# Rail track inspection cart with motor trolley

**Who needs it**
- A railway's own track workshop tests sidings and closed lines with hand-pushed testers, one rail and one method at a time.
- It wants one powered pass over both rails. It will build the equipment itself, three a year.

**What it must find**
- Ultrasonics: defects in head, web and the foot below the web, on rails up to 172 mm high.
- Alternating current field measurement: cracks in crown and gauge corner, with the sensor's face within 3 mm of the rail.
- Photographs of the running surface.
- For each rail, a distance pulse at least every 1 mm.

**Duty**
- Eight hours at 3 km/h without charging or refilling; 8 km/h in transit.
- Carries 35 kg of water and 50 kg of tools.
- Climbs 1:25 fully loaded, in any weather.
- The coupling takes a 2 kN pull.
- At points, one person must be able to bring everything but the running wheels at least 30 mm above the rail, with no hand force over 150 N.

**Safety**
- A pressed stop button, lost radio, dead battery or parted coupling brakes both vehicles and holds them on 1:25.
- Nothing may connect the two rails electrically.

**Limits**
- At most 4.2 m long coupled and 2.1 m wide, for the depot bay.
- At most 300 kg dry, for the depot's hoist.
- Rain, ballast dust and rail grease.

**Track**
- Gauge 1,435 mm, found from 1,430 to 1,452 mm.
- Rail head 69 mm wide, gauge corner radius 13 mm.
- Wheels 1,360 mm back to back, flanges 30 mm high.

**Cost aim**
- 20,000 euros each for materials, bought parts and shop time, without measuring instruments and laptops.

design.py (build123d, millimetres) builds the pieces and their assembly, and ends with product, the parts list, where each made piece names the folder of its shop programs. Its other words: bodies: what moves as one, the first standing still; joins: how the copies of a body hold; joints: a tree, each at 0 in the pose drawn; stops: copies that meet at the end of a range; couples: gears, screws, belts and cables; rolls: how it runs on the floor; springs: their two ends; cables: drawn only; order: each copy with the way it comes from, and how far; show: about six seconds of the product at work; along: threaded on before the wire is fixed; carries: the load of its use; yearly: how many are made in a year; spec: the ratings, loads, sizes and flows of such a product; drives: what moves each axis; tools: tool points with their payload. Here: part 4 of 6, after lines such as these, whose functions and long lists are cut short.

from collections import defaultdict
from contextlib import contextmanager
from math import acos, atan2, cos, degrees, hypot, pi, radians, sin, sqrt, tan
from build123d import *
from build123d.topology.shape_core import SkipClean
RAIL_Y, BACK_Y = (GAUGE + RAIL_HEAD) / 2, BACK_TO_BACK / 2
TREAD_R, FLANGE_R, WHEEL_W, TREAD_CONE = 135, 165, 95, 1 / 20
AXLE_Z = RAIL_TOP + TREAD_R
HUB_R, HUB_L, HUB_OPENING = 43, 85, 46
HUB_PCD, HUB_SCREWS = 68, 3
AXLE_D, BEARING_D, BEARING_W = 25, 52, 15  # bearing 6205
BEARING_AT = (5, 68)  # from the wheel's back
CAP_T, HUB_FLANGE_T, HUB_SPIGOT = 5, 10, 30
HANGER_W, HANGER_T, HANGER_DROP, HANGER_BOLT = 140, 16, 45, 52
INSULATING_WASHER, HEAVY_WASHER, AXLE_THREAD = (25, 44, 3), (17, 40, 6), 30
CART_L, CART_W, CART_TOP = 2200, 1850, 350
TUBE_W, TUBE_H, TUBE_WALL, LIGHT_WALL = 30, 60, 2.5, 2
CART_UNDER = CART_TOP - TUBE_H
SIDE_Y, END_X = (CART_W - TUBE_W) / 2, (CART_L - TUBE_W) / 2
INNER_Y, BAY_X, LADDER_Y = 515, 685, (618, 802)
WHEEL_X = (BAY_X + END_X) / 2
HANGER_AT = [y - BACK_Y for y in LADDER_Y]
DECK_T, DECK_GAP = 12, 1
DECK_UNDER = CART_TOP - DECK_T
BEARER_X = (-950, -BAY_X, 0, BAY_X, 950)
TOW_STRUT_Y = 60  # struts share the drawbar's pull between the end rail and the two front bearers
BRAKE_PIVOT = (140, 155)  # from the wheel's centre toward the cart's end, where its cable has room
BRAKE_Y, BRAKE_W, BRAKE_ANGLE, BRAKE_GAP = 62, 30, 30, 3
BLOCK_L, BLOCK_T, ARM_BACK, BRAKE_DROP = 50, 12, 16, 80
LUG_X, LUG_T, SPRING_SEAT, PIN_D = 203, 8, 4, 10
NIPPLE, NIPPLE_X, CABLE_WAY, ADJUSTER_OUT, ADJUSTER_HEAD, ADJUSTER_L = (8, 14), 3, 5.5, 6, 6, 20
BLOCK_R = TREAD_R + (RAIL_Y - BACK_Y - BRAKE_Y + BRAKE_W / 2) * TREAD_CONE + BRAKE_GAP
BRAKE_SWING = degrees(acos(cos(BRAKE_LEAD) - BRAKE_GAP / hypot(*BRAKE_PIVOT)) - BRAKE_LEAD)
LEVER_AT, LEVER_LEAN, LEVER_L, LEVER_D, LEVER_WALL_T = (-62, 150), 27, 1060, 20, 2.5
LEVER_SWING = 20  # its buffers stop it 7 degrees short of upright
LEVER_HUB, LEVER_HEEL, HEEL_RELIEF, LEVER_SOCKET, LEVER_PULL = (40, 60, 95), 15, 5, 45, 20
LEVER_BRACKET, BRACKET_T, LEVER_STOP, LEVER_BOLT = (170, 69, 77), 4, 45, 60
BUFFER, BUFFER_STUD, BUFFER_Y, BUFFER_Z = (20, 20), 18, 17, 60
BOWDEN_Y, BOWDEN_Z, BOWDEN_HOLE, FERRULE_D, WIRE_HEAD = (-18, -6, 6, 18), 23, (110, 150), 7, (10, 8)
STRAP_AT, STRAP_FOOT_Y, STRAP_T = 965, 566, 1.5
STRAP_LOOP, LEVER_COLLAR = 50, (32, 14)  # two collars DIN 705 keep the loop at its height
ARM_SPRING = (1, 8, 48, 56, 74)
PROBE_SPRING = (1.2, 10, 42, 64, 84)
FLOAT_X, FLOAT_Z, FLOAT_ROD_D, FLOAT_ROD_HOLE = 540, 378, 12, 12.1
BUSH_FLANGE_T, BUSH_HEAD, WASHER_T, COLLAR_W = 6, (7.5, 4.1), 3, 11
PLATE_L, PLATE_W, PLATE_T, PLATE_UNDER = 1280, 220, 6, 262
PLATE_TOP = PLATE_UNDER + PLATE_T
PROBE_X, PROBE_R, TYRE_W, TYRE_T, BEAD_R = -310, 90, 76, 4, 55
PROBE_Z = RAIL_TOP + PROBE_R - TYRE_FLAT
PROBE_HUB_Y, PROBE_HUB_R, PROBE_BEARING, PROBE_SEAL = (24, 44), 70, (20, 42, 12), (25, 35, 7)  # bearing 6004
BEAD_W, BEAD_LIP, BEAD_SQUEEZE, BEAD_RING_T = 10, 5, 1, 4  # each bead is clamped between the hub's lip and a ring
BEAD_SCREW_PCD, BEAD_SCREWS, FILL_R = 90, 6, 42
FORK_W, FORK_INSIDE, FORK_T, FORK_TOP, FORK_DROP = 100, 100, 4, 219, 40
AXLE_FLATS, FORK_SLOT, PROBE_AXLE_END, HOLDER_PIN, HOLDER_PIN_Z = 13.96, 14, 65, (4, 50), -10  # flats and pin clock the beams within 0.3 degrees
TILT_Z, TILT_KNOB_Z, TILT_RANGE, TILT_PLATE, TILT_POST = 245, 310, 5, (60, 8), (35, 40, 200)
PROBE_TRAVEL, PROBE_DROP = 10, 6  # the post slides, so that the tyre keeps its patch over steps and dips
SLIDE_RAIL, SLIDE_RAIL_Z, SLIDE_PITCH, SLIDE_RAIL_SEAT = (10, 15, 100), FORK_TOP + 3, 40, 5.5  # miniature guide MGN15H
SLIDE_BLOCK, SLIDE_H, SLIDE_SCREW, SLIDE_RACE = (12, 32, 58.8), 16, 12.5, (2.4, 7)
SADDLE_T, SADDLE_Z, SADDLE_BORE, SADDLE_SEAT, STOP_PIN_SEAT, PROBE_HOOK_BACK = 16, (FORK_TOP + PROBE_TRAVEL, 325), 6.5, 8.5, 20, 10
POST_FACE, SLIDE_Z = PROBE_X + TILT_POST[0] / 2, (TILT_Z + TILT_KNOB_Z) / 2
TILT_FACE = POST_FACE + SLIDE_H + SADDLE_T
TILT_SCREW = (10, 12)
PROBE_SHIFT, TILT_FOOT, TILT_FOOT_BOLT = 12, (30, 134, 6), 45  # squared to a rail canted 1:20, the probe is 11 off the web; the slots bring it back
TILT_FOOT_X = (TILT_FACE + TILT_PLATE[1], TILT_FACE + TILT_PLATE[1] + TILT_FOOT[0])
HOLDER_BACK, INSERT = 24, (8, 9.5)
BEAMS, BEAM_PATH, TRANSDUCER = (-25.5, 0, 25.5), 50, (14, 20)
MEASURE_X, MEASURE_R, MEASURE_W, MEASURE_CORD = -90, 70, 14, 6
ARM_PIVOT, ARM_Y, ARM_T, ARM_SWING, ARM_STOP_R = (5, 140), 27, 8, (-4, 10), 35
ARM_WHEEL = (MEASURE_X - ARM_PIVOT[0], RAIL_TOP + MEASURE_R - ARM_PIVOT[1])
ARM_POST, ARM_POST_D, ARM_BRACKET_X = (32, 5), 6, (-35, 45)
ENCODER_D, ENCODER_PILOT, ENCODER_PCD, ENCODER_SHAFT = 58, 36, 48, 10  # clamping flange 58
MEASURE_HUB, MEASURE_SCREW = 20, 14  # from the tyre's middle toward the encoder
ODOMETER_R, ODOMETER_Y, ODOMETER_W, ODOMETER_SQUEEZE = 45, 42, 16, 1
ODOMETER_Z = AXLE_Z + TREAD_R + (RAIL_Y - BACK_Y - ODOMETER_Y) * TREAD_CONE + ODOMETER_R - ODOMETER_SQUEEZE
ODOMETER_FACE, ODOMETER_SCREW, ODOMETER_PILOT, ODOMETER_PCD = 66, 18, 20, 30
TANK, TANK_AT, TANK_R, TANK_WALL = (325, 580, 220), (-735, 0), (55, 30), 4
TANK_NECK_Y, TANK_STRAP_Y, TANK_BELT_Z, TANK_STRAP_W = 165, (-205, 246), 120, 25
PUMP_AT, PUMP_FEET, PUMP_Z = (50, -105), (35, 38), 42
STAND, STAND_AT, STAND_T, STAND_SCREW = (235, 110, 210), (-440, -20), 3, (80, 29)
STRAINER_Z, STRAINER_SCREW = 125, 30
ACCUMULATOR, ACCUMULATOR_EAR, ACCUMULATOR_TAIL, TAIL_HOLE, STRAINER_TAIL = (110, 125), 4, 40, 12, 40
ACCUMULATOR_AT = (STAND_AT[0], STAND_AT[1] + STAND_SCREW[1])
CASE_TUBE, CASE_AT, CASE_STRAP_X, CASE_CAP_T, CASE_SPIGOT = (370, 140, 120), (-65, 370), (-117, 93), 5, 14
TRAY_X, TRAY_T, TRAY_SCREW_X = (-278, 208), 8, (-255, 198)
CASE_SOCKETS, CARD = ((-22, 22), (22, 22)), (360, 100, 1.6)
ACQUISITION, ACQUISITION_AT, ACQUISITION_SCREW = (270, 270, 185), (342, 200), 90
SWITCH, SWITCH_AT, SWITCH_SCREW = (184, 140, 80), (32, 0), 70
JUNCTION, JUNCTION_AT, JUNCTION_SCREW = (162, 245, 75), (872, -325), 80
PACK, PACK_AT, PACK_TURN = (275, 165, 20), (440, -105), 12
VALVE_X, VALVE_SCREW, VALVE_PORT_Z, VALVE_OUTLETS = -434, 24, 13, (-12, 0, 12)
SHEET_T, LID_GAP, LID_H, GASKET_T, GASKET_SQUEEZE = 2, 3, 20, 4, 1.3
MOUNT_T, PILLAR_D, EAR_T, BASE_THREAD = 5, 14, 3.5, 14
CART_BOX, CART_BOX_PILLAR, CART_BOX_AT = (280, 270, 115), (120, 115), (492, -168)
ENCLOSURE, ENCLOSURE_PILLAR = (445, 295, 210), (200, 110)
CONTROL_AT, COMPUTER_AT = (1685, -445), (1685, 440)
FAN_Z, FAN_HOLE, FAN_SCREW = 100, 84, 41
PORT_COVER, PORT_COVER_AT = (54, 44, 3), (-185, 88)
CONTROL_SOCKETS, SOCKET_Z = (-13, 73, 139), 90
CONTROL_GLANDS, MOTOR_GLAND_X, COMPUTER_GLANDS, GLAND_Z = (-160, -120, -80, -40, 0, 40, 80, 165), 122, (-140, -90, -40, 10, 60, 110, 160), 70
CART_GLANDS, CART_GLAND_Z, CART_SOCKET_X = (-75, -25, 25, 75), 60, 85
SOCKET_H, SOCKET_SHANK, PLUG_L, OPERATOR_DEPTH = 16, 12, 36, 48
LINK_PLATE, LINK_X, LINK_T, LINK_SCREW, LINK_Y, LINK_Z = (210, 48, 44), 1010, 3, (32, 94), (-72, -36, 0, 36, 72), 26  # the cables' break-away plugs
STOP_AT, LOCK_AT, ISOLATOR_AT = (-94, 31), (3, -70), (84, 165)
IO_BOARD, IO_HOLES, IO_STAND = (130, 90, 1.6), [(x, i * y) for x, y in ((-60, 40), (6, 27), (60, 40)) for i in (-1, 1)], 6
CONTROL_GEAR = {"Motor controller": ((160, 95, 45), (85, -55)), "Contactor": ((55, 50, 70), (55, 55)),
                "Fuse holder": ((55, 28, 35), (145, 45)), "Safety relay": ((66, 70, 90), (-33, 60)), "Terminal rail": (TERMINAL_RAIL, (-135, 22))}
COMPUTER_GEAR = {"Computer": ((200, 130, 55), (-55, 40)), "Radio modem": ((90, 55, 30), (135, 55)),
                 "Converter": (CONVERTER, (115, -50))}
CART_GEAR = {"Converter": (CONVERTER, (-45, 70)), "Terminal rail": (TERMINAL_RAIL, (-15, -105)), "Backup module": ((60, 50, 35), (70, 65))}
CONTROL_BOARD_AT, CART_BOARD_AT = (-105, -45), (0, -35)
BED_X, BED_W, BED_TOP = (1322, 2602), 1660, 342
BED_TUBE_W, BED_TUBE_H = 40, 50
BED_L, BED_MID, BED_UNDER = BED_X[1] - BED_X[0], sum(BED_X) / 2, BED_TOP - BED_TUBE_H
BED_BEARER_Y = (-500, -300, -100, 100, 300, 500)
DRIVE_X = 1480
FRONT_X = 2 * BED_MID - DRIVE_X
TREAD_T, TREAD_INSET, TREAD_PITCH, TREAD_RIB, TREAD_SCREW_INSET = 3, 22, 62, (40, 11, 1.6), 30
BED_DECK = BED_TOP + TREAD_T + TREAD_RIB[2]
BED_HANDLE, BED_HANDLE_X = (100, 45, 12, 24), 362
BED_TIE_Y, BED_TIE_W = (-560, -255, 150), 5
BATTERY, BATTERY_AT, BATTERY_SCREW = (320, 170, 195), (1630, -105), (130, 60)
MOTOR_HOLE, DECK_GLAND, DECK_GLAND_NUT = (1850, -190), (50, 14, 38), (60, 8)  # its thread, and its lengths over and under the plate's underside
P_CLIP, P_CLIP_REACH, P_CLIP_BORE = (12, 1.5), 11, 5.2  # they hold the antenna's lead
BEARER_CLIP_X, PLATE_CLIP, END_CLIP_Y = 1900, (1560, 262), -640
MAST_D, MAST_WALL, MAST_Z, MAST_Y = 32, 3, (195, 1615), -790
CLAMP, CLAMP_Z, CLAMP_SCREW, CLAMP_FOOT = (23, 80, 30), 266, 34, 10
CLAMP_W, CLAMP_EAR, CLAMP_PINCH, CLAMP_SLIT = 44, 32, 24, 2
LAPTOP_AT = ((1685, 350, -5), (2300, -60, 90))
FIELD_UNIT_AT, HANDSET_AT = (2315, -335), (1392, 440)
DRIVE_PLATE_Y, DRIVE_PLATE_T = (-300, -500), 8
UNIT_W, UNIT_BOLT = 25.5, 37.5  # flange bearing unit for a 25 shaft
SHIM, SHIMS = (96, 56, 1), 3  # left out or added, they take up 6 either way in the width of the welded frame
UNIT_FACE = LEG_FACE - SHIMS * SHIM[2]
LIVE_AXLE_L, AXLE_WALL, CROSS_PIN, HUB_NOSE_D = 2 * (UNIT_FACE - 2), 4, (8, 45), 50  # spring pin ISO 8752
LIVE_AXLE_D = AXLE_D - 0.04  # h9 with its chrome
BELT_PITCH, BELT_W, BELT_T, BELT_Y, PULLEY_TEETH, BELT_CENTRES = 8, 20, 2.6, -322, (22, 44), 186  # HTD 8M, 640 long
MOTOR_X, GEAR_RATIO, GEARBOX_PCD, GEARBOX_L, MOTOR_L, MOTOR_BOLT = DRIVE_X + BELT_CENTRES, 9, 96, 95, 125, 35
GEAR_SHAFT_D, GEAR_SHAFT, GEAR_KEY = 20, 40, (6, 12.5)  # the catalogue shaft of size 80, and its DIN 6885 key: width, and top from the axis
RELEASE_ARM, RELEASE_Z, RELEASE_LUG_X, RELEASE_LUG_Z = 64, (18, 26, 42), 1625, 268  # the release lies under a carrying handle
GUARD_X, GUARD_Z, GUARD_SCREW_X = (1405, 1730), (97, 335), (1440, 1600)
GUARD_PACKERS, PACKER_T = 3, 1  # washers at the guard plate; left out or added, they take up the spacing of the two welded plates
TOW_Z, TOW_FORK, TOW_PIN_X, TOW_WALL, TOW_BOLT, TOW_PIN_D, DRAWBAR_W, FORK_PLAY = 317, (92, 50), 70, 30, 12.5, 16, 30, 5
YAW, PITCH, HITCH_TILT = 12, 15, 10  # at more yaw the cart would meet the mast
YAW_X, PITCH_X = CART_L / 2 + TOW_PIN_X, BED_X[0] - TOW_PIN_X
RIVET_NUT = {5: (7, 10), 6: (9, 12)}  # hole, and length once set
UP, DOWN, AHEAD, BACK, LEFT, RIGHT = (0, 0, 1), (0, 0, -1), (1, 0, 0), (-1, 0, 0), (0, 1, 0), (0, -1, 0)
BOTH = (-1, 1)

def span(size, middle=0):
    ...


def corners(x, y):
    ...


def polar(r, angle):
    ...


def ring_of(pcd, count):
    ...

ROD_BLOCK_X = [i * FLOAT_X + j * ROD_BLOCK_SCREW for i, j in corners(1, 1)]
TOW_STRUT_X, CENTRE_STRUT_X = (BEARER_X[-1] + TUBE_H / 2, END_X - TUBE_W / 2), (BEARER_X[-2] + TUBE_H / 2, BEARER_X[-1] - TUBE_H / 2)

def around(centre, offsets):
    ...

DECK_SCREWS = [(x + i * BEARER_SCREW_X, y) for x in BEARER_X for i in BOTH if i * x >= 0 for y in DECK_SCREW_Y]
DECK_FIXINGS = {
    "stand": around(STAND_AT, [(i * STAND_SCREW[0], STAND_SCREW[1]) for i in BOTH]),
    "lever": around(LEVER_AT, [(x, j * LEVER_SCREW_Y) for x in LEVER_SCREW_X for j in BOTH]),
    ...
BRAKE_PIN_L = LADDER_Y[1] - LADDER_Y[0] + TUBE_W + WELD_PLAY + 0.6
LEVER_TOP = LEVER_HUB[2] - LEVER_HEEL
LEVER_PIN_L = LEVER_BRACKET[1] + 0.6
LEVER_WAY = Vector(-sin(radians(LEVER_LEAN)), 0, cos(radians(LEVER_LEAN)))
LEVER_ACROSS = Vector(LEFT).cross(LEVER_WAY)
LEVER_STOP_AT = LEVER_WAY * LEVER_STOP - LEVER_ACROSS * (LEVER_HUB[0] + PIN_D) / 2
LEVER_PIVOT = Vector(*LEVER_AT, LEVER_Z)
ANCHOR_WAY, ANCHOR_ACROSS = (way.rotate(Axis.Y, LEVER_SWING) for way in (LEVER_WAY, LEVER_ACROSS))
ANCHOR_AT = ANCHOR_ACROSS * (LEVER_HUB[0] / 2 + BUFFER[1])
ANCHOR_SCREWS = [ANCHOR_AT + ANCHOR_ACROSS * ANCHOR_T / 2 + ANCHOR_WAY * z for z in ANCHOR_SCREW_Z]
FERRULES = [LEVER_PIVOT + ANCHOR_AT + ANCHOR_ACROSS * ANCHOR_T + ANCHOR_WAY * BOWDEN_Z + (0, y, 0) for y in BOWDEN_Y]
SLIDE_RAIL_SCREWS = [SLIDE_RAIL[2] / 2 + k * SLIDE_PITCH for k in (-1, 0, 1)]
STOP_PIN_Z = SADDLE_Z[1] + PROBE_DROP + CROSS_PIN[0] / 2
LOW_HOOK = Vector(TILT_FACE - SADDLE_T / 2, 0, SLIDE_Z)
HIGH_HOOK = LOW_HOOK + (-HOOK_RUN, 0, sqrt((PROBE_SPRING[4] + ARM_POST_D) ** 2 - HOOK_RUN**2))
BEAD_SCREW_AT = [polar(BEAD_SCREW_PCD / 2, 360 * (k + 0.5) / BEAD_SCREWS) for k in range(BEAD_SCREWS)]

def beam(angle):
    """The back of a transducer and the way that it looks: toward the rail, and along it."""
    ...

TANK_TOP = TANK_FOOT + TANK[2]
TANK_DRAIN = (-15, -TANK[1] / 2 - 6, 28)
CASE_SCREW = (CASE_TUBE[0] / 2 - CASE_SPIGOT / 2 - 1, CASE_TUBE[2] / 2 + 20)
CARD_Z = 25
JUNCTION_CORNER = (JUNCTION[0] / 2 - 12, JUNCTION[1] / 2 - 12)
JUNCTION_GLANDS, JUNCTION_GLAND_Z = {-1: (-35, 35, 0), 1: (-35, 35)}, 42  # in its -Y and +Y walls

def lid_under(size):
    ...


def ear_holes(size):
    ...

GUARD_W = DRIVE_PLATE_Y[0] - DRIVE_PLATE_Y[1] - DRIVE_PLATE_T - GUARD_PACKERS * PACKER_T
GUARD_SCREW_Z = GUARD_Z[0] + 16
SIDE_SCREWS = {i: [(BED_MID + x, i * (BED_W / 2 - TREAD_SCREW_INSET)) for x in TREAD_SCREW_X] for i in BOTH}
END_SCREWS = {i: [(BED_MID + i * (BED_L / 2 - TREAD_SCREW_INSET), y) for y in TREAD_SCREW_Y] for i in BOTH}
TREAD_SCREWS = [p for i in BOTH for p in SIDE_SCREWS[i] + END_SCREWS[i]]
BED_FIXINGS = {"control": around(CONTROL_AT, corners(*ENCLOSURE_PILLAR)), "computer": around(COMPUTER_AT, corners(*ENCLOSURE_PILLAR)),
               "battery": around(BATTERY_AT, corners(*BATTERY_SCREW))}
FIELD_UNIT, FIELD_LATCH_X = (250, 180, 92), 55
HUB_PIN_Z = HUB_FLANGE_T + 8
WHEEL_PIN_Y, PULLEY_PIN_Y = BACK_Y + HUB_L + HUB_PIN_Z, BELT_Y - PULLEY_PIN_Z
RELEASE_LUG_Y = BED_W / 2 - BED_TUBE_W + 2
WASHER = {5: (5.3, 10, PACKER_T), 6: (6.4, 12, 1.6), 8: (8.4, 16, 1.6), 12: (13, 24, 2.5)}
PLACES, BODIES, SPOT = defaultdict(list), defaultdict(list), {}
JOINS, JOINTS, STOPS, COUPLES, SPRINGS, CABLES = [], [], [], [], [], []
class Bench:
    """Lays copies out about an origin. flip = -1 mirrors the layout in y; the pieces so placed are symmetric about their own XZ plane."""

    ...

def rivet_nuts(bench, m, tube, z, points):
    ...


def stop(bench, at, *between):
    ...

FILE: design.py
def level(points, z):
    return [(x, y, z) for x, y in points]


SIDE = {-1: "near", 1: "far"}
END = {-1: "rear", 1: "front"}
ROLLING = []

UNDER_CLIPS = [(BEARER_CLIP_X, y) for y in DRIVE_PLATE_Y] + [(BED_X[0] + BED_TUBE_W / 2, END_CLIP_Y)]

bed = Bench("flatbed")


def lay_bed_frame():
    z = BED_TOP
    near = bed.put("Bed side", (BED_MID, (BED_TUBE_W - BED_W) / 2, z))
    ends = [bed.put("Bed end", (BED_MID + i * (BED_L - BED_TUBE_W) / 2, 0, z), x=(0, i, 0), way=UP, to=near, join="weld") for i in BOTH]
    sides = {-1: near, 1: bed.put("Bed side", (BED_MID, (BED_W - BED_TUBE_W) / 2, z), x=BACK, to=ends, join="weld")}
    bearers = dict(zip(BED_BEARER_Y, bed.put("Bed bearer", *[(BED_MID, y, z) for y in BED_BEARER_Y], to=ends, join="weld")))
    for s in BOTH:
        bed.put("Wheel leg", *[(x, s * BED_W / 2, AXLE_Z) for x in (DRIVE_X, FRONT_X)], z=(0, s, 0), x=UP, way=DOWN, to=sides[s], join="weld")
        bed.put("Bed handle", *[(BED_MID + i * BED_HANDLE_X, s * BED_W / 2, BED_UNDER + 16) for i in BOTH], x=(s, 0, 0), way=(0, s, 0), to=sides[s], join="weld")
    for piece, y in zip(("Motor plate", "Guard plate"), DRIVE_PLATE_Y):
        bed.put(piece, (DRIVE_X, y - DRIVE_PLATE_T / 2, AXLE_Z), z=RIGHT, way=DOWN, travel=250, to=bearers[y], join="weld")
    bed.put("Mast lug", (BED_X[0], MAST_Y, CLAMP_Z), z=AHEAD, way=DOWN, to=ends[0], join="weld")
    bed.put("Corner lug", (BED_X[0] + 3, BED_W / 2, BED_TOP - 16), way=LEFT, to=sides[1], join="weld")
    bed.put("Release lug", (RELEASE_LUG_X, RELEASE_LUG_Y, RELEASE_LUG_Z), z=LEFT, x=UP, way=DOWN, to=sides[1], join="weld")
    for i, end in zip(BOTH, ends):
        bed.put("Bed sleeve", *[(BED_MID + i * (BED_L / 2 - BED_TUBE_W), 0, TOW_Z + j * TOW_BOLT) for j in BOTH], z=(i, 0, 0), travel=50, to=end, join="weld")
        rivet_nuts(bed, 5, sides[i], z, SIDE_SCREWS[i])
        rivet_nuts(bed, 5, end, z, END_SCREWS[i])
    for (x, y), tube in zip(UNDER_CLIPS, [bearers[y] for y in DRIVE_PLATE_Y] + ends[:1]):
        bed.put("Rivet nut M5", (x, y, BED_UNDER + RIVET_NUT[5][1]), z=DOWN, travel=15, to=tube, join="crimp")


def lay_live_axle(name, x):
    frame = Bench("flatbed", (x, 0, AXLE_Z))
    axle = frame.joint(name, "hinge", (0, 0, 0), LEFT)
    plate_face = DRIVE_PLATE_Y[0] + DRIVE_PLATE_T / 2
    ROLLING.append([name])

    def bearing(y, s, way, travel):
        frame.put("Unit housing", (0, y, 0), z=(0, s, 0), way=way, travel=travel)
        axle.put("Unit insert", (0, y, 0), z=(0, s, 0), x=DOWN, with_last=True)
        axle.put("Set screw M6x6", (0, y + s * 21, -LIVE_AXLE_D / 2 - 6), z=DOWN, travel=20)

    with frame.group("axle", DOWN, 400):
        shaft = axle.put("Live axle", (0, 0, 0), x=LEFT)
        if x == DRIVE_X:
            # One bearing takes the belt's pull. It is 530 from its neighbour: a millimetre of weld distortion puts 50 N on it and 14 MPa in the axle
            bearing(plate_face, 1, RIGHT, 580)
            axle.put("Axle pulley", (0, BELT_Y, 0), z=RIGHT, x=DOWN, travel=540)
            axle.put("Cross pin", (0, PULLEY_PIN_Y, 0), travel=90, to=shaft, join="press")
            frame.put("Drive belt", (0, BELT_Y, 0), z=RIGHT, in_place="wound")  # endless, so it goes on before the wheels
        for s in BOTH:
            hub = Bench(name, (x, s * (BACK_Y + HUB_L), AXLE_Z), s)
            with hub.group("bed wheel", LEFT, 160):
                wheel = hub.put("Wheel", (0, -HUB_L, 0), z=LEFT, x=DOWN)
                hub.put("Drive hub", (0, 0, 0), z=LEFT, x=DOWN, travel=50)
                hub.screw("Button screw M6x20", LEFT, *[(v, HUB_FLANGE_T, -u) for u, v in ring_of(HUB_PCD, HUB_SCREWS)])
            hub.put("Cross pin", (0, HUB_PIN_Z, 0), travel=200, to=shaft, join="press")
            bearing(s * UNIT_FACE, -s, (0, s, 0), 40)
            ROLLING[-1].append(wheel)
    for s in BOTH:
        for k in range(SHIMS):
            frame.put("Unit shim", (0, s * (UNIT_FACE + k * SHIM[2]), 0), z=(0, s, 0), way=DOWN, travel=80)
        frame.screw("Sunk screw M8x25", (0, s, 0), *[(i * UNIT_BOLT, s * BED_W / 2, 0) for i in BOTH])
    if x == DRIVE_X:
        frame.screw("Sunk screw M8x20", RIGHT, *[(i * UNIT_BOLT, plate_face - DRIVE_PLATE_T, 0) for i in BOTH], deep=60)


def lay_drive():
    face = DRIVE_PLATE_Y[0] + DRIVE_PLATE_T / 2
    case = Bench("flatbed", (MOTOR_X, face, AXLE_Z))
    output, rotor = (case.joint(name, "hinge", (0, 0, 0), LEFT) for name in ("gearbox output", "motor rotor"))
    # The pulley is laid into the belt first, and the gearbox's shaft is pushed into it
    small = output.put("Motor pulley", (0, BELT_Y - face, 0), z=RIGHT, x=BACK, path=[(-80, 0, 0), (0, -60, 0)])
    with case.group("gear motor", LEFT, 100):
        case.put("Gearbox case", (0, 0, 0), z=LEFT)
        out = output.put("Gearbox output", (0, 0, 0), z=LEFT, x=BACK, with_last=True)
        sun = rotor.put("Gearbox input", (0, 0, 0), z=LEFT, with_last=True)
        case.put("Motor stator", (0, GEARBOX_L, 0), z=LEFT, travel=50)
        rotor.put("Motor rotor", (0, GEARBOX_L, 0), z=LEFT, with_last=True, to=sun, join="press")  # the gearbox's clamping hub grips the shaft
        case.put("Motor brake", (0, GEARBOX_L + MOTOR_L, 0), z=LEFT, x=UP, with_last=True)
        case.put("Motor encoder", (0, GEARBOX_L + MOTOR_L + 48, 0), z=LEFT, with_last=True)
        case.screw("Cap screw M5x20", LEFT, *[(x, GEARBOX_L + 8, z) for x, z in corners(MOTOR_BOLT, MOTOR_BOLT)])
    screws = [(x, -DRIVE_PLATE_T, z) for x, z in ring_of(GEARBOX_PCD, 4)]
    case.screw("Cap screw M8x20", RIGHT, *screws[1::2], washer="Washer M8")
    output.screw("Set screw M6x10", BACK, (-GEAR_SHAFT_D / 2 - 10, BELT_Y - face, 0), deep=20)
    case.screw("Cap screw M8x20", RIGHT, *screws[::2], washer="Washer M8")  # the gearbox is slid to tension the belt, and all four are tightened
    with bed.group("guard", DOWN, 260):
        middle, seat = face - DRIVE_PLATE_T - GUARD_W / 2, GUARD_W / 2 - RIVET_NUT[5][1]
        guard = bed.put("Belt guard", (sum(GUARD_X) / 2, middle, GUARD_Z[0]))
        for s in BOTH:
            bed.put("Rivet nut M5", *[(x, middle + s * seat, GUARD_SCREW_Z) for x in GUARD_SCREW_X], z=(0, s, 0), travel=15, to=guard, join="crimp")
    for k in range(GUARD_PACKERS):
        bed.put("Washer M5", *[(x, middle - GUARD_W / 2 - k * PACKER_T, GUARD_SCREW_Z) for x in GUARD_SCREW_X], z=RIGHT, way=DOWN, travel=30)
    for y, s, screw in zip(DRIVE_PLATE_Y, (1, -1), ("Button screw M5x16", "Button screw M5x20")):
        bed.screw(screw, (0, s, 0), *[(x, y + s * DRIVE_PLATE_T / 2, GUARD_SCREW_Z) for x in GUARD_SCREW_X])
    bed.put("Release handle", (RELEASE_LUG_X, RELEASE_LUG_Y + LUG_T, RELEASE_LUG_Z), z=LEFT, travel=20)
    COUPLES.append({"follows": "gearbox output", "drive": "drive axle", "between": [small, "Axle pulley-1"], "belt": "Drive belt-1"})
    COUPLES.append({"follows": "motor rotor", "drive": "gearbox output", "ratio": GEAR_RATIO, "between": [sun, out], "unit": True})


def through_wall(bench, piece, z, wall, *points, nut="Gland nut"):
    """A fitting from outside, and its nut from inside."""
    names = bench.put(piece, *points, z=z, travel=60 if nut == "Panel nut" else 20)
    bench.put(nut, *[Vector(p) - Vector(z) * wall for p in points], z=-Vector(z), travel=50 if nut == "Panel nut" else 10)
    return names


def lay_case(bench, name, size, pillar, gear, board_at, under, fittings, lid_fittings=()):
    """A folded case on a deck that is under thick; its pillars hold plate and lid."""
    kind, floor, top = "Cart" if name == "Cart" else "Enclosure", SHEET_T + MOUNT_T, lid_under(size)
    with bench.group("case", UP, 300):
        case = bench.put(f"{name} case", (0, 0, 0))
        if name == "Computer":
            bench.put("Port cover", (PORT_COVER_AT[0], -size[1] / 2, PORT_COVER_AT[1]), z=RIGHT, travel=10, to=case, join="glue")
        with bench.group("mounting plate", UP, 250):
            bench.put(f"{name} plate", (0, 0, SHEET_T))
            for piece, (module_size, at) in gear.items():
                bench.put(piece, (*at, floor))
                bench.screw("Cap screw M4x8", UP, *level(around(at, ear_holes(module_size)), floor + EAR_T))
            if board_at:
                holes = around(board_at, IO_HOLES)
                bench.put("Board spacer", *level(holes, floor), travel=20)
                bench.put("IO board", (*board_at, floor + IO_STAND), travel=100)
                bench.screw("Cap screw M3x12", UP, *level(holes, floor + IO_STAND + IO_BOARD[2]))
        fittings()
    bench.put(f"{kind} pillar", *level(corners(*pillar), floor), travel=230)
    screw, washer = ("Button screw M6x30", "Washer M6") if name == "Cart" else ("Button screw M6x25", None)
    bench.screw(screw, DOWN, *level(corners(*pillar), -under), washer=washer)
    with bench.group("lid", UP, 80):
        lid = bench.put(f"{name} lid", (0, 0, top + SHEET_T), z=DOWN)
        bench.put(f"{kind} gasket", (0, 0, top - GASKET_T), way=DOWN, travel=40, to=lid, join="glue")
        for piece, at in lid_fittings:
            through_wall(bench, piece, UP, SHEET_T, (*at, top + SHEET_T), nut="Panel nut")
    bench.screw("Button screw M6x12", UP, *level(corners(*pillar), top + SHEET_T), washer="Nylon washer M6")
    return lid


def lay_fan(bench):
    x, screws = ENCLOSURE[0] / 2, [(y, FAN_Z + z) for y, z in corners(FAN_SCREW, FAN_SCREW)]
    bench.put("Fan", (SHEET_T - x, 0, FAN_Z), z=AHEAD, way=UP, travel=170)
    bench.put("Fan filter", (-x, 0, FAN_Z), z=BACK, travel=30)
    bench.screw("Button screw M4x25", BACK, *[(-x - 9, y, z) for y, z in screws])
    bench.put("Outlet filter", (x, 0, FAN_Z), z=AHEAD, travel=30)
    bench.screw("Button screw M4x10", BACK, *[(x - SHEET_T, y, z) for y, z in screws])


control, computer = (Bench("flatbed", (*at, BED_DECK)) for at in (CONTROL_AT, COMPUTER_AT))


def lay_bed_equipment():
    x, y, under = ENCLOSURE[0] / 2, ENCLOSURE[1] / 2, BED_DECK - BED_TOP
    tread = bed.put("Tread plate", (BED_MID, 0, BED_TOP))
    bed.screw("Button screw M5x16", UP, *level(TREAD_SCREWS, BED_TOP + TREAD_T))
    bed.put("Deck gland", (*MOTOR_HOLE, BED_TOP), way=DOWN, travel=100)
    bed.put("Deck gland nut", (*MOTOR_HOLE, BED_TOP + TREAD_T), travel=20)
    bed.put("Cable clip", *level(UNDER_CLIPS, BED_UNDER), z=DOWN, x=BACK, travel=15)
    bed.screw("Button screw M5x12", DOWN, *level(UNDER_CLIPS, BED_UNDER - P_CLIP[1]))
    clip = Vector(PLATE_CLIP[0], DRIVE_PLATE_Y[1] - DRIVE_PLATE_T / 2, PLATE_CLIP[1])
    bed.put("Cable clip", clip, z=RIGHT, x=UP, travel=15)
    bed.screw("Button screw M5x12", RIGHT, clip + Vector(RIGHT) * P_CLIP[1])
    bed.put("Cable tie", *[(BED_X[0], v, BED_TOP) for v in BED_TIE_Y], in_place="tied", to="Bed end-1", join="tie")
    bed.put("Washer M6", *level(sum(BED_FIXINGS.values(), []), BED_TOP + TREAD_T), travel=10)  # as high as the ribs, so that the screws clamp solid

    def control_fittings():
        lay_fan(control)
        through_wall(control, "Socket", RIGHT, SHEET_T, *[(u, -y, SOCKET_Z) for u in CONTROL_SOCKETS])
        through_wall(control, "Gland", LEFT, SHEET_T, *[(u, y, GLAND_Z) for u in CONTROL_GLANDS])
        through_wall(control, "Motor gland", LEFT, SHEET_T, (MOTOR_GLAND_X, y, GLAND_Z), nut="Motor gland nut")
        through_wall(control, "Isolator", AHEAD, SHEET_T, (x, *ISOLATOR_AT), nut="Panel nut")

    def computer_fittings():
        lay_fan(computer)
        through_wall(computer, "Gland", RIGHT, SHEET_T, *[(u, -y, GLAND_Z) for u in COMPUTER_GLANDS])

    lay_case(control, "Control", ENCLOSURE, ENCLOSURE_PILLAR, CONTROL_GEAR, CONTROL_BOARD_AT, under, control_fittings, (("Stop button", STOP_AT), ("Key switch", LOCK_AT)))
    lid = lay_case(computer, "Computer", ENCLOSURE, ENCLOSURE_PILLAR, COMPUTER_GEAR, None, under, computer_fittings)
    control.put("Plug", *[(u, -y - SOCKET_H, SOCKET_Z) for u in CONTROL_SOCKETS[::2]], z=RIGHT, travel=20)
    bed.put("Dust cap", *level(DUST_CAPS, BED_DECK + 20), z=DOWN, way=UP, to=tread, join="rests")
    bed.put("Battery", (*BATTERY_AT, BED_DECK), travel=260)
    bed.put("Battery top", (*BATTERY_AT, BED_DECK), with_last=True)
    bed.screw("Button screw M6x16", DOWN, *level(BED_FIXINGS["battery"], BED_TOP))
    for (u, v, turn), z, seat in zip(LAPTOP_AT, (BED_DECK + lid_under(ENCLOSURE) + SHEET_T, BED_DECK), (lid, tread)):
        bed.put("Laptop", (u, v, z), x=(*polar(1, turn), 0), to=seat, join="rests")
        bed.put("Laptop screen", (u, v, z), x=(*polar(1, turn), 0), with_last=True)
    bed.put("Field instrument", (*FIELD_UNIT_AT, BED_DECK), to=tread, join="rests")
    bed.put("Field panel", (*FIELD_UNIT_AT, BED_DECK), with_last=True)
    latches = around(FIELD_UNIT_AT, [(i * FIELD_LATCH_X, -FIELD_UNIT[1] / 2) for i in BOTH])
    bed.put("Field latch", *level(latches, BED_DECK + FIELD_UNIT[2] - 11), z=RIGHT, with_last=True)
    bed.put("Handset", (*HANDSET_AT, BED_DECK), to=tread, join="rests")
    clamp = bed.put("Mast clamp", (MAST_X, MAST_Y, CLAMP_Z), way=BACK, travel=60)
    bed.screw("Cap screw M6x20", BACK, *[(BED_X[0] - CLAMP_FOOT, MAST_Y + i * CLAMP_SCREW, CLAMP_Z) for i in BOTH])
    with bed.group("mast", UP, 200):
        mast = bed.put("Mast", (MAST_X, MAST_Y, MAST_Z[0]), to=clamp, join="clamp")
        bed.put("Antenna", (MAST_X, MAST_Y, MAST_Z[1]), travel=420, to=mast, join="glue")
    bed.screw("Cap screw M6x35", RIGHT, (MAST_X - CLAMP_PINCH, MAST_Y - CLAMP_W / 2, CLAMP_Z))


MAST_X = BED_X[0] - CLAMP[0]
DUST_CAPS = [(BED_MID - k * TREAD_PITCH, -10 * TREAD_PITCH) for k in (7, 4)]

# The pitch pin and the loose eye on the cart's pin make a link: the two vehicles can differ by 14 in height and by 10 degrees in roll, and each keeps its wheels loaded
drawbar = bed.joint("coupling pitch", "hinge", (PITCH_X, 0, TOW_Z), LEFT, range=[-PITCH, PITCH], holds_by="load")
cart = drawbar.joint("hitch", "ball", (YAW_X, 0, TOW_Z), UP, range={"tilt": [-HITCH_TILT, HITCH_TILT], "lean": [-HITCH_TILT, HITCH_TILT], "turn": [-YAW, YAW]},
                     slack=True, holds_by="load")


def lay_cart_frame():
    z = CART_TOP
    near = cart.put("Side rail", (0, -SIDE_Y, z))
    ends = {i: cart.put("End rail", (i * END_X, 0, z), x=(0, i, 0), to=near, join="weld") for i in BOTH}
    sides = {-1: near, 1: cart.put("Side rail", (0, SIDE_Y, z), x=BACK, to=list(ends.values()), join="weld")}
    inner = {s: cart.put("Inner rail", (0, s * INNER_Y, z), to=list(ends.values()), join="weld") for s in BOTH}
    bearers = [cart.put("Deck bearer" if x else "Middle bearer", (x, 0, DECK_UNDER), x=LEFT, to=list(inner.values()), join="weld") for x in BEARER_X]
    cart.put("Tow strut", *[(sum(TOW_STRUT_X) / 2, s * TOW_STRUT_Y, DECK_UNDER) for s in BOTH], to=[bearers[-1], ends[1]], join="weld")
    cart.put("Centre strut", (sum(CENTRE_STRUT_X) / 2, 0, DECK_UNDER), to=bearers[-2:], join="weld")
    for i, s in corners(1, 1):
        bar = cart.put("Bay bar", (i * BAY_X, s * (SIDE_Y + INNER_Y) / 2, z), x=(0, s, 0), to=[sides[s], inner[s]], join="weld")
        ladder = cart.put("Ladder rail" if i > 0 else "Rear ladder rail", *[(i * WHEEL_X, s * y, z) for y in LADDER_Y], to=[bar, ends[i]], join="weld")
        for y, rail in zip(LADDER_Y, ladder):
            cart.put("Ladder sleeve", *[(i * WHEEL_X + j * HANGER_BOLT, s * y, CART_UNDER) for j in BOTH], travel=70, to=rail, join="weld")
        cart.put("End sleeve", (i * (CART_L / 2 - TUBE_W), s * TOW_BOLT, TOW_Z), z=(i, 0, 0), travel=40, to=ends[i], join="weld")
        lug = (i * (WHEEL_X + LUG_X), s * (BACK_Y + BRAKE_Y), AXLE_Z + BRAKE_PIVOT[1] - BRAKE_DROP)
        cart.put("Brake lug", lug, z=(i, 0, 0), way=DOWN, to=ends[i], join="weld")
    rivet_nuts(cart, 5, ladder[1], z, [(WHEEL_X + i * ODOMETER_SCREW, LADDER_Y[1]) for i in BOTH])
    for s in BOTH:
        rivet_nuts(cart, 6, sides[s], z, [(x, s * SIDE_Y) for x in ROD_BLOCK_X])
        rivet_nuts(cart, 6, inner[s], z, [(x, s * INNER_Y) for x in ROD_BLOCK_X])
        rivet_nuts(cart, 5, inner[s], z, [(VALVE_X + i * VALVE_SCREW, s * INNER_Y) for i in BOTH])
    for x, bearer in zip(BEARER_X, bearers):
        rivet_nuts(cart, 6, bearer, DECK_UNDER, [p for p in DECK_SCREWS + DECK_FIXINGS["lever"] if abs(p[0] - x) < TUBE_H])


def lay_wheel_set(i, s):
    fixed = Bench(cart.body, (i * WHEEL_X, s * BACK_Y, AXLE_Z), s)
    wheel = fixed.joint(f"{SIDE[s]} {END[i]} wheel", "hinge", (0, WHEEL_W / 2, 0), LEFT)
    out, x, z = (i, 0, 0), i * BRAKE_PIVOT[0], BRAKE_PIVOT[1]
    arm = fixed.joint(f"{SIDE[s]} {END[i]} brake", "hinge", (x, BRAKE_Y, z), (0, i, 0), range=[0, BRAKE_SWING])
    seat, lug = (x + i * (ARM_BACK - SPRING_SEAT), BRAKE_Y, z - BRAKE_DROP), (i * LUG_X, BRAKE_Y, z - BRAKE_DROP)
    with fixed.group("brake arm", DOWN, 150):
        lever = arm.put("Brake arm", (x, BRAKE_Y, z), x=out)
        u, v = polar(1, 90 + i * (BRAKE_ANGLE - 90))
        lining = arm.put("Brake block", (u * BLOCK_R, BRAKE_Y, v * BLOCK_R), z=(u, 0, v), x=(-v, 0, u), way=(-u, 0, -v), travel=30, to=lever, join="glue")
        fixed.spring(fixed.put("Brake spring", seat, z=out, travel=20), lug, arm, seat)
    start = (sum(HANGER_AT) - BRAKE_PIN_L) / 2
    arm.put("Brake pin", (x, start, z), z=LEFT, way=RIGHT, travel=340)
    arm.put("Clip 8", (x, start - 1.05, z), (x, start + BRAKE_PIN_L + 0.05, z), z=LEFT, x=DOWN, way=UP, travel=50)
    arm.screw("Set screw M6x10", UP, (x, BRAKE_Y, z + PIN_D / 2 + 10))
    arm.put("Cable nipple", (x + i * NIPPLE_X, *seat[1:]), z=LEFT, travel=30)
    with fixed.group("adjuster", out, ADJUSTER_L):
        fixed.put("Cable adjuster", (i * (LUG_X + LUG_T + ADJUSTER_OUT), *lug[1:]), z=out)
        fixed.put("Thin nut M8", (i * (LUG_X + LUG_T), *lug[1:]), z=out, way=(-i, 0, 0), travel=ADJUSTER_L)
    with fixed.group("wheel set", DOWN, 250):
        rim = wheel.put("Wheel", (0, 0, 0), z=LEFT)
        for k, y in enumerate(BEARING_AT):
            wheel.put("Wheel bearing outer", (0, y, 0), z=LEFT, travel=120, to=rim, join="press")
            fixed.put("Wheel bearing inner", (0, y, 0), z=LEFT, with_last=True)
            if not k:
                fixed.put("Wheel axle", (0, 0, 0), z=LEFT, way=RIGHT, travel=180)
                fixed.put("Bearing spacer", (0, y + BEARING_W, 0), z=LEFT)
        wheel.put("Hub cap", (0, HUB_L, 0), z=LEFT, travel=90)
        wheel.screw("Button screw M6x16", LEFT, *[(u, HUB_L + CAP_T, v) for u, v in ring_of(HUB_PCD, HUB_SCREWS)])
        fixed.put("Wheel spacer", (0, BEARING_AT[1] + BEARING_W, 0), z=LEFT, travel=90)
        for y, j in zip(HANGER_AT, BOTH):
            with fixed.group("hanger", (0, j, 0), 70):
                hanger = fixed.put("Axle hanger", (0, y + j * HANGER_T / 2, 0), z=(0, -j, 0), x=UP)
                fixed.put("Insulating bush", (0, y - j * HANGER_T / 2, 0), z=(0, j, 0), way=(0, -j, 0), travel=30, to=hanger, join="press")
        face = HANGER_AT[1] + HANGER_T / 2
        for piece, y in (("Insulating washer", 0), ("Washer M16", INSULATING_WASHER[2]), ("Lock nut M16", INSULATING_WASHER[2] + HEAVY_WASHER[2])):
            fixed.put(piece, (0, face + y, 0), z=LEFT, travel=40)
    fixed.screw("Button screw M8x80", UP, *[(j * HANGER_BOLT, y, CART_TOP - AXLE_Z) for j in BOTH for y in HANGER_AT], washer="Wide washer M8")
    stop(arm, BRAKE_SWING, lining, rim)
    COUPLES.append({"follows": arm.body, "drive": "brake lever", "ratio": BRAKE_SWING / LEVER_SWING, "cable": True})
    ROLLING.append([wheel.body, rim])
    return rim


def lay_odometer(rim):
    fixed = Bench(cart.body, (WHEEL_X, BACK_Y + ODOMETER_FACE, ODOMETER_Z))
    wheel = fixed.joint("odometer", "hinge", (0, 0, 0), LEFT)
    y = ODOMETER_Y - ODOMETER_FACE
    with fixed.group("odometer", UP, 100):
        fixed.put("Odometer mount", (0, 0, 0))
        fixed.put("Odometer", (0, 4, 0), z=LEFT, path=[(0, 3.5, 0), (-60, 0, 0)])
        wheel.put("Odometer shaft", (0, 4, 0), z=LEFT, with_last=True)
        fixed.screw("Cap screw M3x12", RIGHT, *[(u, 0, v) for u, v in ring_of(ODOMETER_PCD, 3)])
        tyre = wheel.put("Odometer wheel", (0, y, 0), z=LEFT, way=RIGHT, travel=30)
        wheel.screw("Set screw M4x6", AHEAD, (8, y + 13.5, 0))
    fixed.screw("Button screw M5x16", UP, *[(i * ODOMETER_SCREW, HANGER_AT[1] - ODOMETER_FACE, CART_TOP + 6 - ODOMETER_Z) for i in BOTH])
    COUPLES.append({"follows": "odometer", "drive": "far front wheel", "between": [tyre, rim], "friction": True})


def deck_bolts(screw, points, t, under=0):
    """Through something t thick, the deck, and so much under it."""
    cart.screw(screw, UP, *level(points, CART_TOP + t))
    cart.put("Washer M6", *level(points, DECK_UNDER - under), z=DOWN, travel=15)
    cart.put("Lock nut M6", *level(points, DECK_UNDER - under - WASHER[6][2]), z=DOWN, travel=15)

def lay_lever():
    # Let go, it falls forward and the brakes close. In powered running the ratchet strap ties it back, with 40 N, to a magnet that the stop chain feeds:
    # any stop, a dead battery or a parted coupling lets it go, and all four wheels of the cart are braked
    # Its swing pays out 8 of wire: 3.5 close the brakes, the rest is for the cables' stretch and the linings' wear. The couples spread the stroke over all of it
    lever = cart.joint("brake lever", "hinge", LEVER_PIVOT, LEFT, range=[0, LEVER_SWING], holds_by="hand")
    across, half = LEVER_ACROSS, LEVER_ACROSS * LEVER_HUB[0] / 2
    bolt, pull = LEVER_PIVOT + LEVER_WAY * LEVER_BOLT, LEVER_PIVOT + LEVER_WAY * LEVER_PULL - half
    with cart.group("lever", UP, 100):
        cart.put("Lever bracket", (*LEVER_AT, CART_TOP))
        with lever.group("lever arm", UP, 100):
            hub = lever.put("Lever hub", LEVER_PIVOT, z=LEVER_WAY, x=across)
            tube = lever.put("Brake lever", LEVER_PIVOT + LEVER_WAY * (LEVER_TOP - LEVER_SOCKET), z=LEVER_WAY, x=across, travel=60)
            for along in (STRAP_AT - STRAP_LOOP / 2 - LEVER_COLLAR[1], STRAP_AT + STRAP_LOOP / 2):
                at = LEVER_PIVOT + LEVER_WAY * along
                lever.put("Lever collar", at, z=LEVER_WAY, x=across, travel=LEVER_L - along + 5)
                lever.put("Set screw M6x6", at + LEVER_WAY * LEVER_COLLAR[1] / 2 + across * (LEVER_D / 2 + 6), z=across, x=LEVER_WAY, travel=10)
            lever.put("Lever plug", LEVER_PIVOT + LEVER_WAY * LEVER_L, z=LEVER_WAY, x=across, travel=20, to=tube, join="press")
            lever.put("Cap screw M6x50", bolt + half, z=across, x=LEVER_WAY, travel=52)
            lever.put("Lock nut M6", bolt - half, z=-across, x=LEVER_WAY, travel=20)
            lever.put("Wire head", *[pull + (0, y, 0) for y in BOWDEN_Y], z=-across, x=LEVER_WAY, travel=15)
        for at in (LEVER_PIVOT, LEVER_PIVOT + LEVER_STOP_AT):
            start = at - Vector(0, LEVER_PIN_L / 2, 0)
            pin = cart.put("Lever pin", start, z=LEFT, travel=90)
            cart.put("Clip 8", start - Vector(0, 1.05, 0), start + Vector(0, LEVER_PIN_L + 0.05, 0), z=LEFT, x=DOWN, way=UP, travel=20)
    deck_bolts("Button screw M6x25", DECK_FIXINGS["lever"][:2], BRACKET_T)
    cart.screw("Button screw M6x30", UP, *level(DECK_FIXINGS["lever"][2:], CART_TOP + BRACKET_T))
    with cart.group("anchor", ANCHOR_ACROSS, 60):
        face = LEVER_PIVOT + ANCHOR_AT
        anchor = cart.put("Lever anchor", face, z=ANCHOR_WAY, x=ANCHOR_ACROSS)
        cart.put("Cable ferrule", *FERRULES, z=ANCHOR_ACROSS, x=ANCHOR_WAY, travel=10, to=anchor, join="press")
        buffers = cart.put("Lever buffer", *[face + ANCHOR_WAY * BUFFER_Z + (0, j * BUFFER_Y, 0) for j in BOTH], z=-ANCHOR_ACROSS, x=ANCHOR_WAY, travel=20)
    for j in BOTH:
        cart.screw("Button screw M6x16", (0, j, 0), *[LEVER_PIVOT + at + (0, j * LEVER_BRACKET[1] / 2, 0) for at in ANCHOR_SCREWS])
    stop(lever, 0, hub, pin)
    stop(lever, LEVER_SWING, hub, buffers[0])


def lay_water():
    top = Bench(cart.body, (*TANK_AT, CART_TOP))
    with top.group("tank", UP, 100):
        tank = top.put("Tank", (0, 0, 0))
        top.put("Tank cap", (0, TANK_NECK_Y, TANK_TOP + 4), travel=40)
        top.put("Drain plug", TANK_DRAIN, z=RIGHT, travel=20)
        top.put("Pump motor", (*PUMP_AT, TANK_TOP), travel=60)
        top.put("Pump head", (*PUMP_AT, TANK_TOP), with_last=True)
        top.put("Pump switch", (*PUMP_AT, TANK_TOP), with_last=True)
        top.screw("Button screw M5x16", UP, *level(around(PUMP_AT, corners(*PUMP_FEET)), TANK_TOP + 6))
    top.put("Tank strap", *[(0, y, 0) for y in TANK_STRAP_Y], in_place="tied", to=[tank, "Deck bearer-2"], join="tie")
    top.put("Tank belt", (0, 0, TANK_BELT_Z), in_place="tied", to=tank, join="tie")
    with stand.group("strainer", UP, 100):
        stand.put("Valve stand", (0, 0, 0))
        stand.put("Strainer", (0, STAND_T, STRAINER_Z), way=LEFT, travel=50)
        stand.screw("Button screw M5x12", RIGHT, *[(i * STRAINER_SCREW, 0, STRAINER_Z) for i in BOTH])
    cart.put("Accumulator", (*ACCUMULATOR_AT, DECK_UNDER), way=DOWN, travel=100)
    deck_bolts("Button screw M6x30", DECK_FIXINGS["stand"], STAND_T, ACCUMULATOR_EAR)
    for s in BOTH:
        cart.put("Water valve", (VALVE_X, s * INNER_Y, CART_TOP), x=(s, 0, 0), travel=60)
    cart.screw("Button screw M5x16", UP, *[(VALVE_X + i * VALVE_SCREW, s * INNER_Y, CART_TOP + EAR_T) for i, s in corners(1, 1)])


stand = Bench(cart.body, (*STAND_AT, CART_TOP))
cart_box = Bench(cart.body, (*CART_BOX_AT, CART_TOP))
junction = Bench(cart.body, (*JUNCTION_AT, CART_TOP))


def lay_instruments():
    length, width, height = CASE_TUBE
    for s in BOTH:
        case = Bench(cart.body, (CASE_AT[0], s * CASE_AT[1], CART_TOP + TRAY_T))
        sockets = [(-length / 2 - CASE_CAP_T, y, height / 2 + z) for y, z in CASE_SOCKETS]
        with case.group("instrument", UP, 100):
            tube = case.put("Instrument case", (0, 0, height))
            case.put("Blind cap", (length / 2, 0, 0), x=BACK, way=AHEAD, travel=30)
            case.put("Pulser card", (0, 0, CARD_Z), way=BACK, travel=380)
            with case.group("socket cap", BACK, 30):
                case.put("Socket cap", (-length / 2, 0, 0))
                through_wall(case, "Socket", BACK, CASE_CAP_T, *sockets)
            for j in BOTH:
                case.screw("Tapping screw 4.2x13", (0, j, 0), *[(i * CASE_SCREW[0], j * width / 2, CASE_SCREW[1]) for i in BOTH])
            tray = case.put("Instrument tray", (0, 0, -TRAY_T), way=DOWN, travel=30)
            case.put("Case strap", *[(x, 0, -TRAY_T) for x in CASE_STRAP_X], in_place="tied", to=[tube, tray], join="tie")
        case.put("Plug", *[(x - SOCKET_H, y, z) for x, y, z in sockets], z=BACK, travel=20)
    deck_bolts("Button screw M6x30", DECK_FIXINGS["trays"], TRAY_T)
    at = (*ACQUISITION_AT, CART_TOP)
    cart.put("Acquisition unit", at, travel=220)
    cart.put("Acquisition lid", (*ACQUISITION_AT, CART_TOP + ACQUISITION[2] - 8), with_last=True)
    for x in (AHEAD, LEFT, BACK, RIGHT):
        cart.put("Corner bumper", at, x=x, with_last=True)
    cart.put("Network switch", (*SWITCH_AT, CART_TOP), travel=140)
    with junction.group("junction box", UP, 100):
        junction.put("Junction box", (0, 0, 0))
        for j in BOTH:
            junction.put("Gland", *[(x, j * JUNCTION[1] / 2, JUNCTION_GLAND_Z) for x in JUNCTION_GLANDS[j]], z=(0, j, 0), travel=20)
        junction.put("Junction lid", (0, 0, JUNCTION[2]), travel=30)
        junction.screw("Cap screw M5x20", UP, *level(corners(*JUNCTION_CORNER), JUNCTION[2] + 10))
    cart.screw("Button screw M6x25", DOWN, *level(sum((DECK_FIXINGS[k] for k in ("acquisition", "switch", "junction")), []), DECK_UNDER), washer="Washer M6")

    def fittings():
        for i in BOTH:
            through_wall(cart_box, "Gland", (i, 0, 0), SHEET_T, *[(i * CART_BOX[0] / 2, y, CART_GLAND_Z) for y in CART_GLANDS])
        through_wall(cart_box, "Socket", RIGHT, SHEET_T, (CART_SOCKET_X, -CART_BOX[1] / 2, GLAND_Z))

    lid = lay_case(cart_box, "Cart", CART_BOX, CART_BOX_PILLAR, CART_GEAR, CART_BOARD_AT, DECK_T, fittings)
    cart_box.put("Plug", (CART_SOCKET_X, -CART_BOX[1] / 2 - SOCKET_H, GLAND_Z), z=RIGHT, travel=20)
    links = Bench(cart.body, (LINK_X, 0, CART_TOP))
    with links.group("link plate", UP, 60):
        links.put("Link plate", (0, 0, 0))
        for y in LINK_Y:
            links.put("Link socket", (LINK_T, y, LINK_Z), z=AHEAD, travel=20)
            links.put("Link plug", (LINK_T + SOCKET_H, y, LINK_Z), z=AHEAD, with_last=True)
            links.put("Gland nut", (0, y, LINK_Z), z=BACK, travel=12)
    deck_bolts("Button screw M6x25", DECK_FIXINGS["link"], LINK_T)
    cart.put("Instrument battery", (*PACK_AT, CART_TOP + lid_under(CART_BOX) + SHEET_T), x=(*polar(1, PACK_TURN), 0), travel=100, to=lid, join="glue")  # held by hook-and-loop pads


def lay_wheel_probe(lift, name):
    shift = lift.joint(f"{name} probe shift", "slide", (TILT_FACE, 0, PLATE_TOP), lift.way(LEFT), range=[-PROBE_SHIFT, PROBE_SHIFT])
    side_setting = JOINTS[-1]
    tilt = shift.joint(f"{name} tilt", "hinge", (TILT_FACE, 0, TILT_Z), AHEAD, range=[-TILT_RANGE, TILT_RANGE])
    setting = JOINTS[-1]
    # Two springs give 24 N; with its own weight and its liquid the probe bears on the rail with about 65 N, and with 60 to 77 N over the travel
    slide = tilt.joint(f"{name} probe slide", "slide", (POST_FACE, 0, SLIDE_Z), UP, range=[-PROBE_DROP, PROBE_TRAVEL], holds_by="load")
    axle = Bench(slide.body, lift.point((PROBE_X, 0, PROBE_Z)), lift.flip)
    wheel = axle.joint(f"{name} wheel probe", "hinge", (0, 0, 0), LEFT)
    face, bolts = PROBE_HUB_Y[1], [(sum(TILT_FOOT_X) / 2, j * TILT_FOOT_BOLT) for j in BOTH]
    seat = face - PROBE_BEARING[2]
    with shift.group("tilt bracket", UP, 120):
        plate = shift.put("Tilt plate", (TILT_FACE, 0, TILT_Z), z=AHEAD)
        foot = shift.put("Tilt foot", (sum(TILT_FOOT_X) / 2, 0, PLATE_TOP), way=AHEAD, travel=30, to=plate, join="weld")
    clamps = lift.screw("Cap screw M6x25", UP, *level(bolts, PLATE_TOP + TILT_FOOT[2]), washer="Washer M6")
    lift.put("Lock nut M6", *level(bolts, PLATE_UNDER), z=DOWN, travel=15)
    with lift.group("wheel probe", DOWN, 220):
        spindle = axle.put("Probe axle", (0, 0, 0), z=LEFT, x=DOWN)
        axle.put("Lead potting", (0, PROBE_AXLE_END - 32, 0), z=LEFT, in_place="poured", to=spindle, join="glue")
        with axle.group("transducers", LEFT, 90):
            holder = axle.put("Transducer holder", (0, 0, 0), z=LEFT, x=DOWN)
            axle.put("Threaded insert", (0, 0, HOLDER_BACK), travel=15, to=holder, join="press")  # melted in
            for back, way in map(beam, BEAMS):
                axle.put("Transducer", (back.Y, 0, -back.X), z=(way.Y, 0, -way.X), x=LEFT, travel=20, to=holder, join="glue")
        axle.put("Holder pin", (0, HOLDER_PIN_Z, 0), z=AHEAD, travel=60, to=spindle, join="press")
        axle.screw("Set screw M6x10", UP, (0, 0, PROBE_SEAL[0] / 2 + 10))
        hubs = []
        for j in BOTH:
            out = (0, j, 0)
            with wheel.group("probe hub", out, 50):
                hubs.append(wheel.put("Probe hub", (0, 0, 0), z=out))
                wheel.put("Lip seal", (0, j * (seat - PROBE_SEAL[2]), 0), z=out, travel=30, to=hubs[-1], join="press")
                wheel.put("Probe bearing outer", (0, j * seat, 0), z=out, travel=20, to=hubs[-1], join="press")
                axle.put("Probe bearing inner", (0, j * seat, 0), z=out, with_last=True)
                wheel.screw("Set screw M6x10", out, (FILL_R, j * face, 0))
        wheel.put("Probe tyre", (0, 0, 0), z=LEFT, in_place="opened", to=hubs, join="press")
        for j in BOTH:
            out = (0, j, 0)
            wheel.put("Bead ring", (0, 0, 0), z=out, travel=40)
            wheel.screw("Sunk screw M5x16", out, *[(x, j * (face + BEAD_RING_T), z) for x, z in BEAD_SCREW_AT])
            axle.put("Probe spacer", (0, j * face, 0), z=out, travel=25)
        with slide.group("fork", UP, 140):
            post = slide.put("Tilt post", (PROBE_X, 0, FORK_TOP))
            cheeks = [slide.put("Fork cheek", (PROBE_X, 0, FORK_TOP), z=DOWN, x=along) for along in (AHEAD, BACK)]
            slide.screw("Button screw M5x16", DOWN, *[(PROBE_X + x, y, FORK_TOP - FORK_T) for x, y in corners(*TILT_SCREW)])
            slide.put("Slide rail", (POST_FACE, 0, SLIDE_RAIL_Z), way=AHEAD, travel=50)
            slide.screw("Cap screw M3x12", AHEAD, *[(POST_FACE + SLIDE_RAIL_SEAT, 0, SLIDE_RAIL_Z + z) for z in SLIDE_RAIL_SCREWS], deep=5)
            tilt.put("Slide block", (POST_FACE, 0, SLIDE_Z), travel=180)
            saddle = tilt.put("Tilt saddle", (POST_FACE + SLIDE_H, 0, SLIDE_Z), way=AHEAD, travel=30)
            tilt.screw("Cap screw M3x12", AHEAD, *[(POST_FACE + SLIDE_H + SADDLE_SEAT, y, SLIDE_Z + z) for y, z in corners(SLIDE_SCREW, SLIDE_SCREW)], deep=8)
            pin = slide.put("Cross pin", (POST_FACE - STOP_PIN_SEAT + CROSS_PIN[1] / 2, 0, STOP_PIN_Z), z=AHEAD, travel=40, to=post, join="press")
            pull = (HIGH_HOOK - LOW_HOOK).normalized()
            for j in BOTH:
                out = Vector(0, j, 0)
                tilt.put("Spring post", LOW_HOOK + out * TILT_POST[1] / 2, z=out, travel=15)
                slide.put("Spring post", HIGH_HOOK + out * TILT_POST[1] / 2, z=out, travel=15)
                low = LOW_HOOK + out * (TILT_POST[1] / 2 + PROBE_SPRING[1]) + pull * ARM_POST_D / 2
                across = Vector(LEFT).cross(pull)
                tilt.spring(tilt.put("Probe spring", low, z=pull, x=across, way=across, travel=40), low, slide, low + pull * PROBE_SPRING[4])
        for j in BOTH:
            cheek = FORK_INSIDE / 2 + FORK_T
            axle.put("Washer M12", (0, j * cheek, 0), z=(0, j, 0), travel=15)
            axle.put("Thin nut M12", (0, j * (cheek + WASHER[12][2]), 0), z=(0, j, 0), travel=15)
    tilt.put("Shoulder screw", (TILT_FACE, 0, TILT_Z), z=AHEAD, travel=25)
    knob = tilt.put("Clamp knob", (TILT_FACE + TILT_PLATE[1], 0, TILT_KNOB_Z), z=AHEAD, travel=25)
    setting["holds_by"], side_setting["holds_by"] = [knob, plate], [f"Washer M6-{len(PLACES['Washer M6'])}", foot]
    for end in BOTH:
        stop(tilt, end * TILT_RANGE, knob, plate)
        stop(shift, end * PROBE_SHIFT, clamps[0], foot)
    stop(slide, -PROBE_DROP, pin, saddle)
    stop(slide, PROBE_TRAVEL, cheeks[0], saddle)


def lay_measuring_wheel(lift, name):
    fixed = Bench(lift.body, lift.point((ARM_PIVOT[0], 0, ARM_PIVOT[1])), lift.flip)
    arm = fixed.joint(f"{name} encoder arm", "hinge", (0, ARM_Y, 0), LEFT, range=list(ARM_SWING), holds_by="load")  # spring and weight press it on the rail with 12 N
    (x, z), (outer, inner), (post_x, post_z) = ARM_WHEEL, span(ARM_T, ARM_Y), ARM_POST
    wheel = arm.joint(f"{name} measuring wheel", "hinge", (x, 0, z), LEFT)
    with fixed.group("encoder arm", RIGHT, 150):
        plate = arm.put("Encoder arm", (0, ARM_Y, 0))
        arm.put("Encoder", (x, inner, z), z=LEFT, travel=50)
        wheel.put("Encoder shaft", (x, inner, z), z=LEFT, x=DOWN, with_last=True)
        arm.screw("Button screw M4x16", RIGHT, *[(x + u, outer, z + v) for u, v in ring_of(ENCODER_PCD, 3)])
        rim = wheel.put("Measuring wheel", (x, 0, z), z=RIGHT, x=DOWN, travel=40)
        wheel.screw("Set screw M5x8", DOWN, (x, MEASURE_SCREW, z - ENCODER_SHAFT / 2 - 7))
        wheel.put("Bore plug", (x, -MEASURE_W / 2, z), z=RIGHT, travel=10, to=rim, join="press")
        wheel.put("Measuring tyre", (x, 0, z), z=LEFT, in_place="opened", to=rim, join="press")  # stretched into its groove
        arm.put("Spring post", (post_x, outer, post_z), z=RIGHT, travel=15)
    pin = fixed.put("Shoulder screw", (0, inner, 0), (0, inner, ARM_STOP_R), z=RIGHT, travel=25)[1]
    fixed.put("Spring post", (post_x, inner, post_z + ARM_SPRING[4] + ARM_POST_D), z=RIGHT, travel=15)
    foot = Vector(post_x, outer - 5, post_z + ARM_POST_D / 2)
    fixed.spring(fixed.put("Arm spring", foot, way=AHEAD, travel=40), foot + Vector(0, 0, ARM_SPRING[4]), arm, foot)
    for at in ARM_SWING:
        stop(arm, at, plate, pin)


def collar(bench, at, z, x, way=None, travel=150):
    name = bench.put("Rod collar", at, z=z, x=x, way=way, travel=travel)
    bench.screw("Set screw M6x8", x, Vector(at) + Vector(z) * COLLAR_W / 2 + Vector(x) * (FLOAT_ROD_D / 2 + 8))
    return name
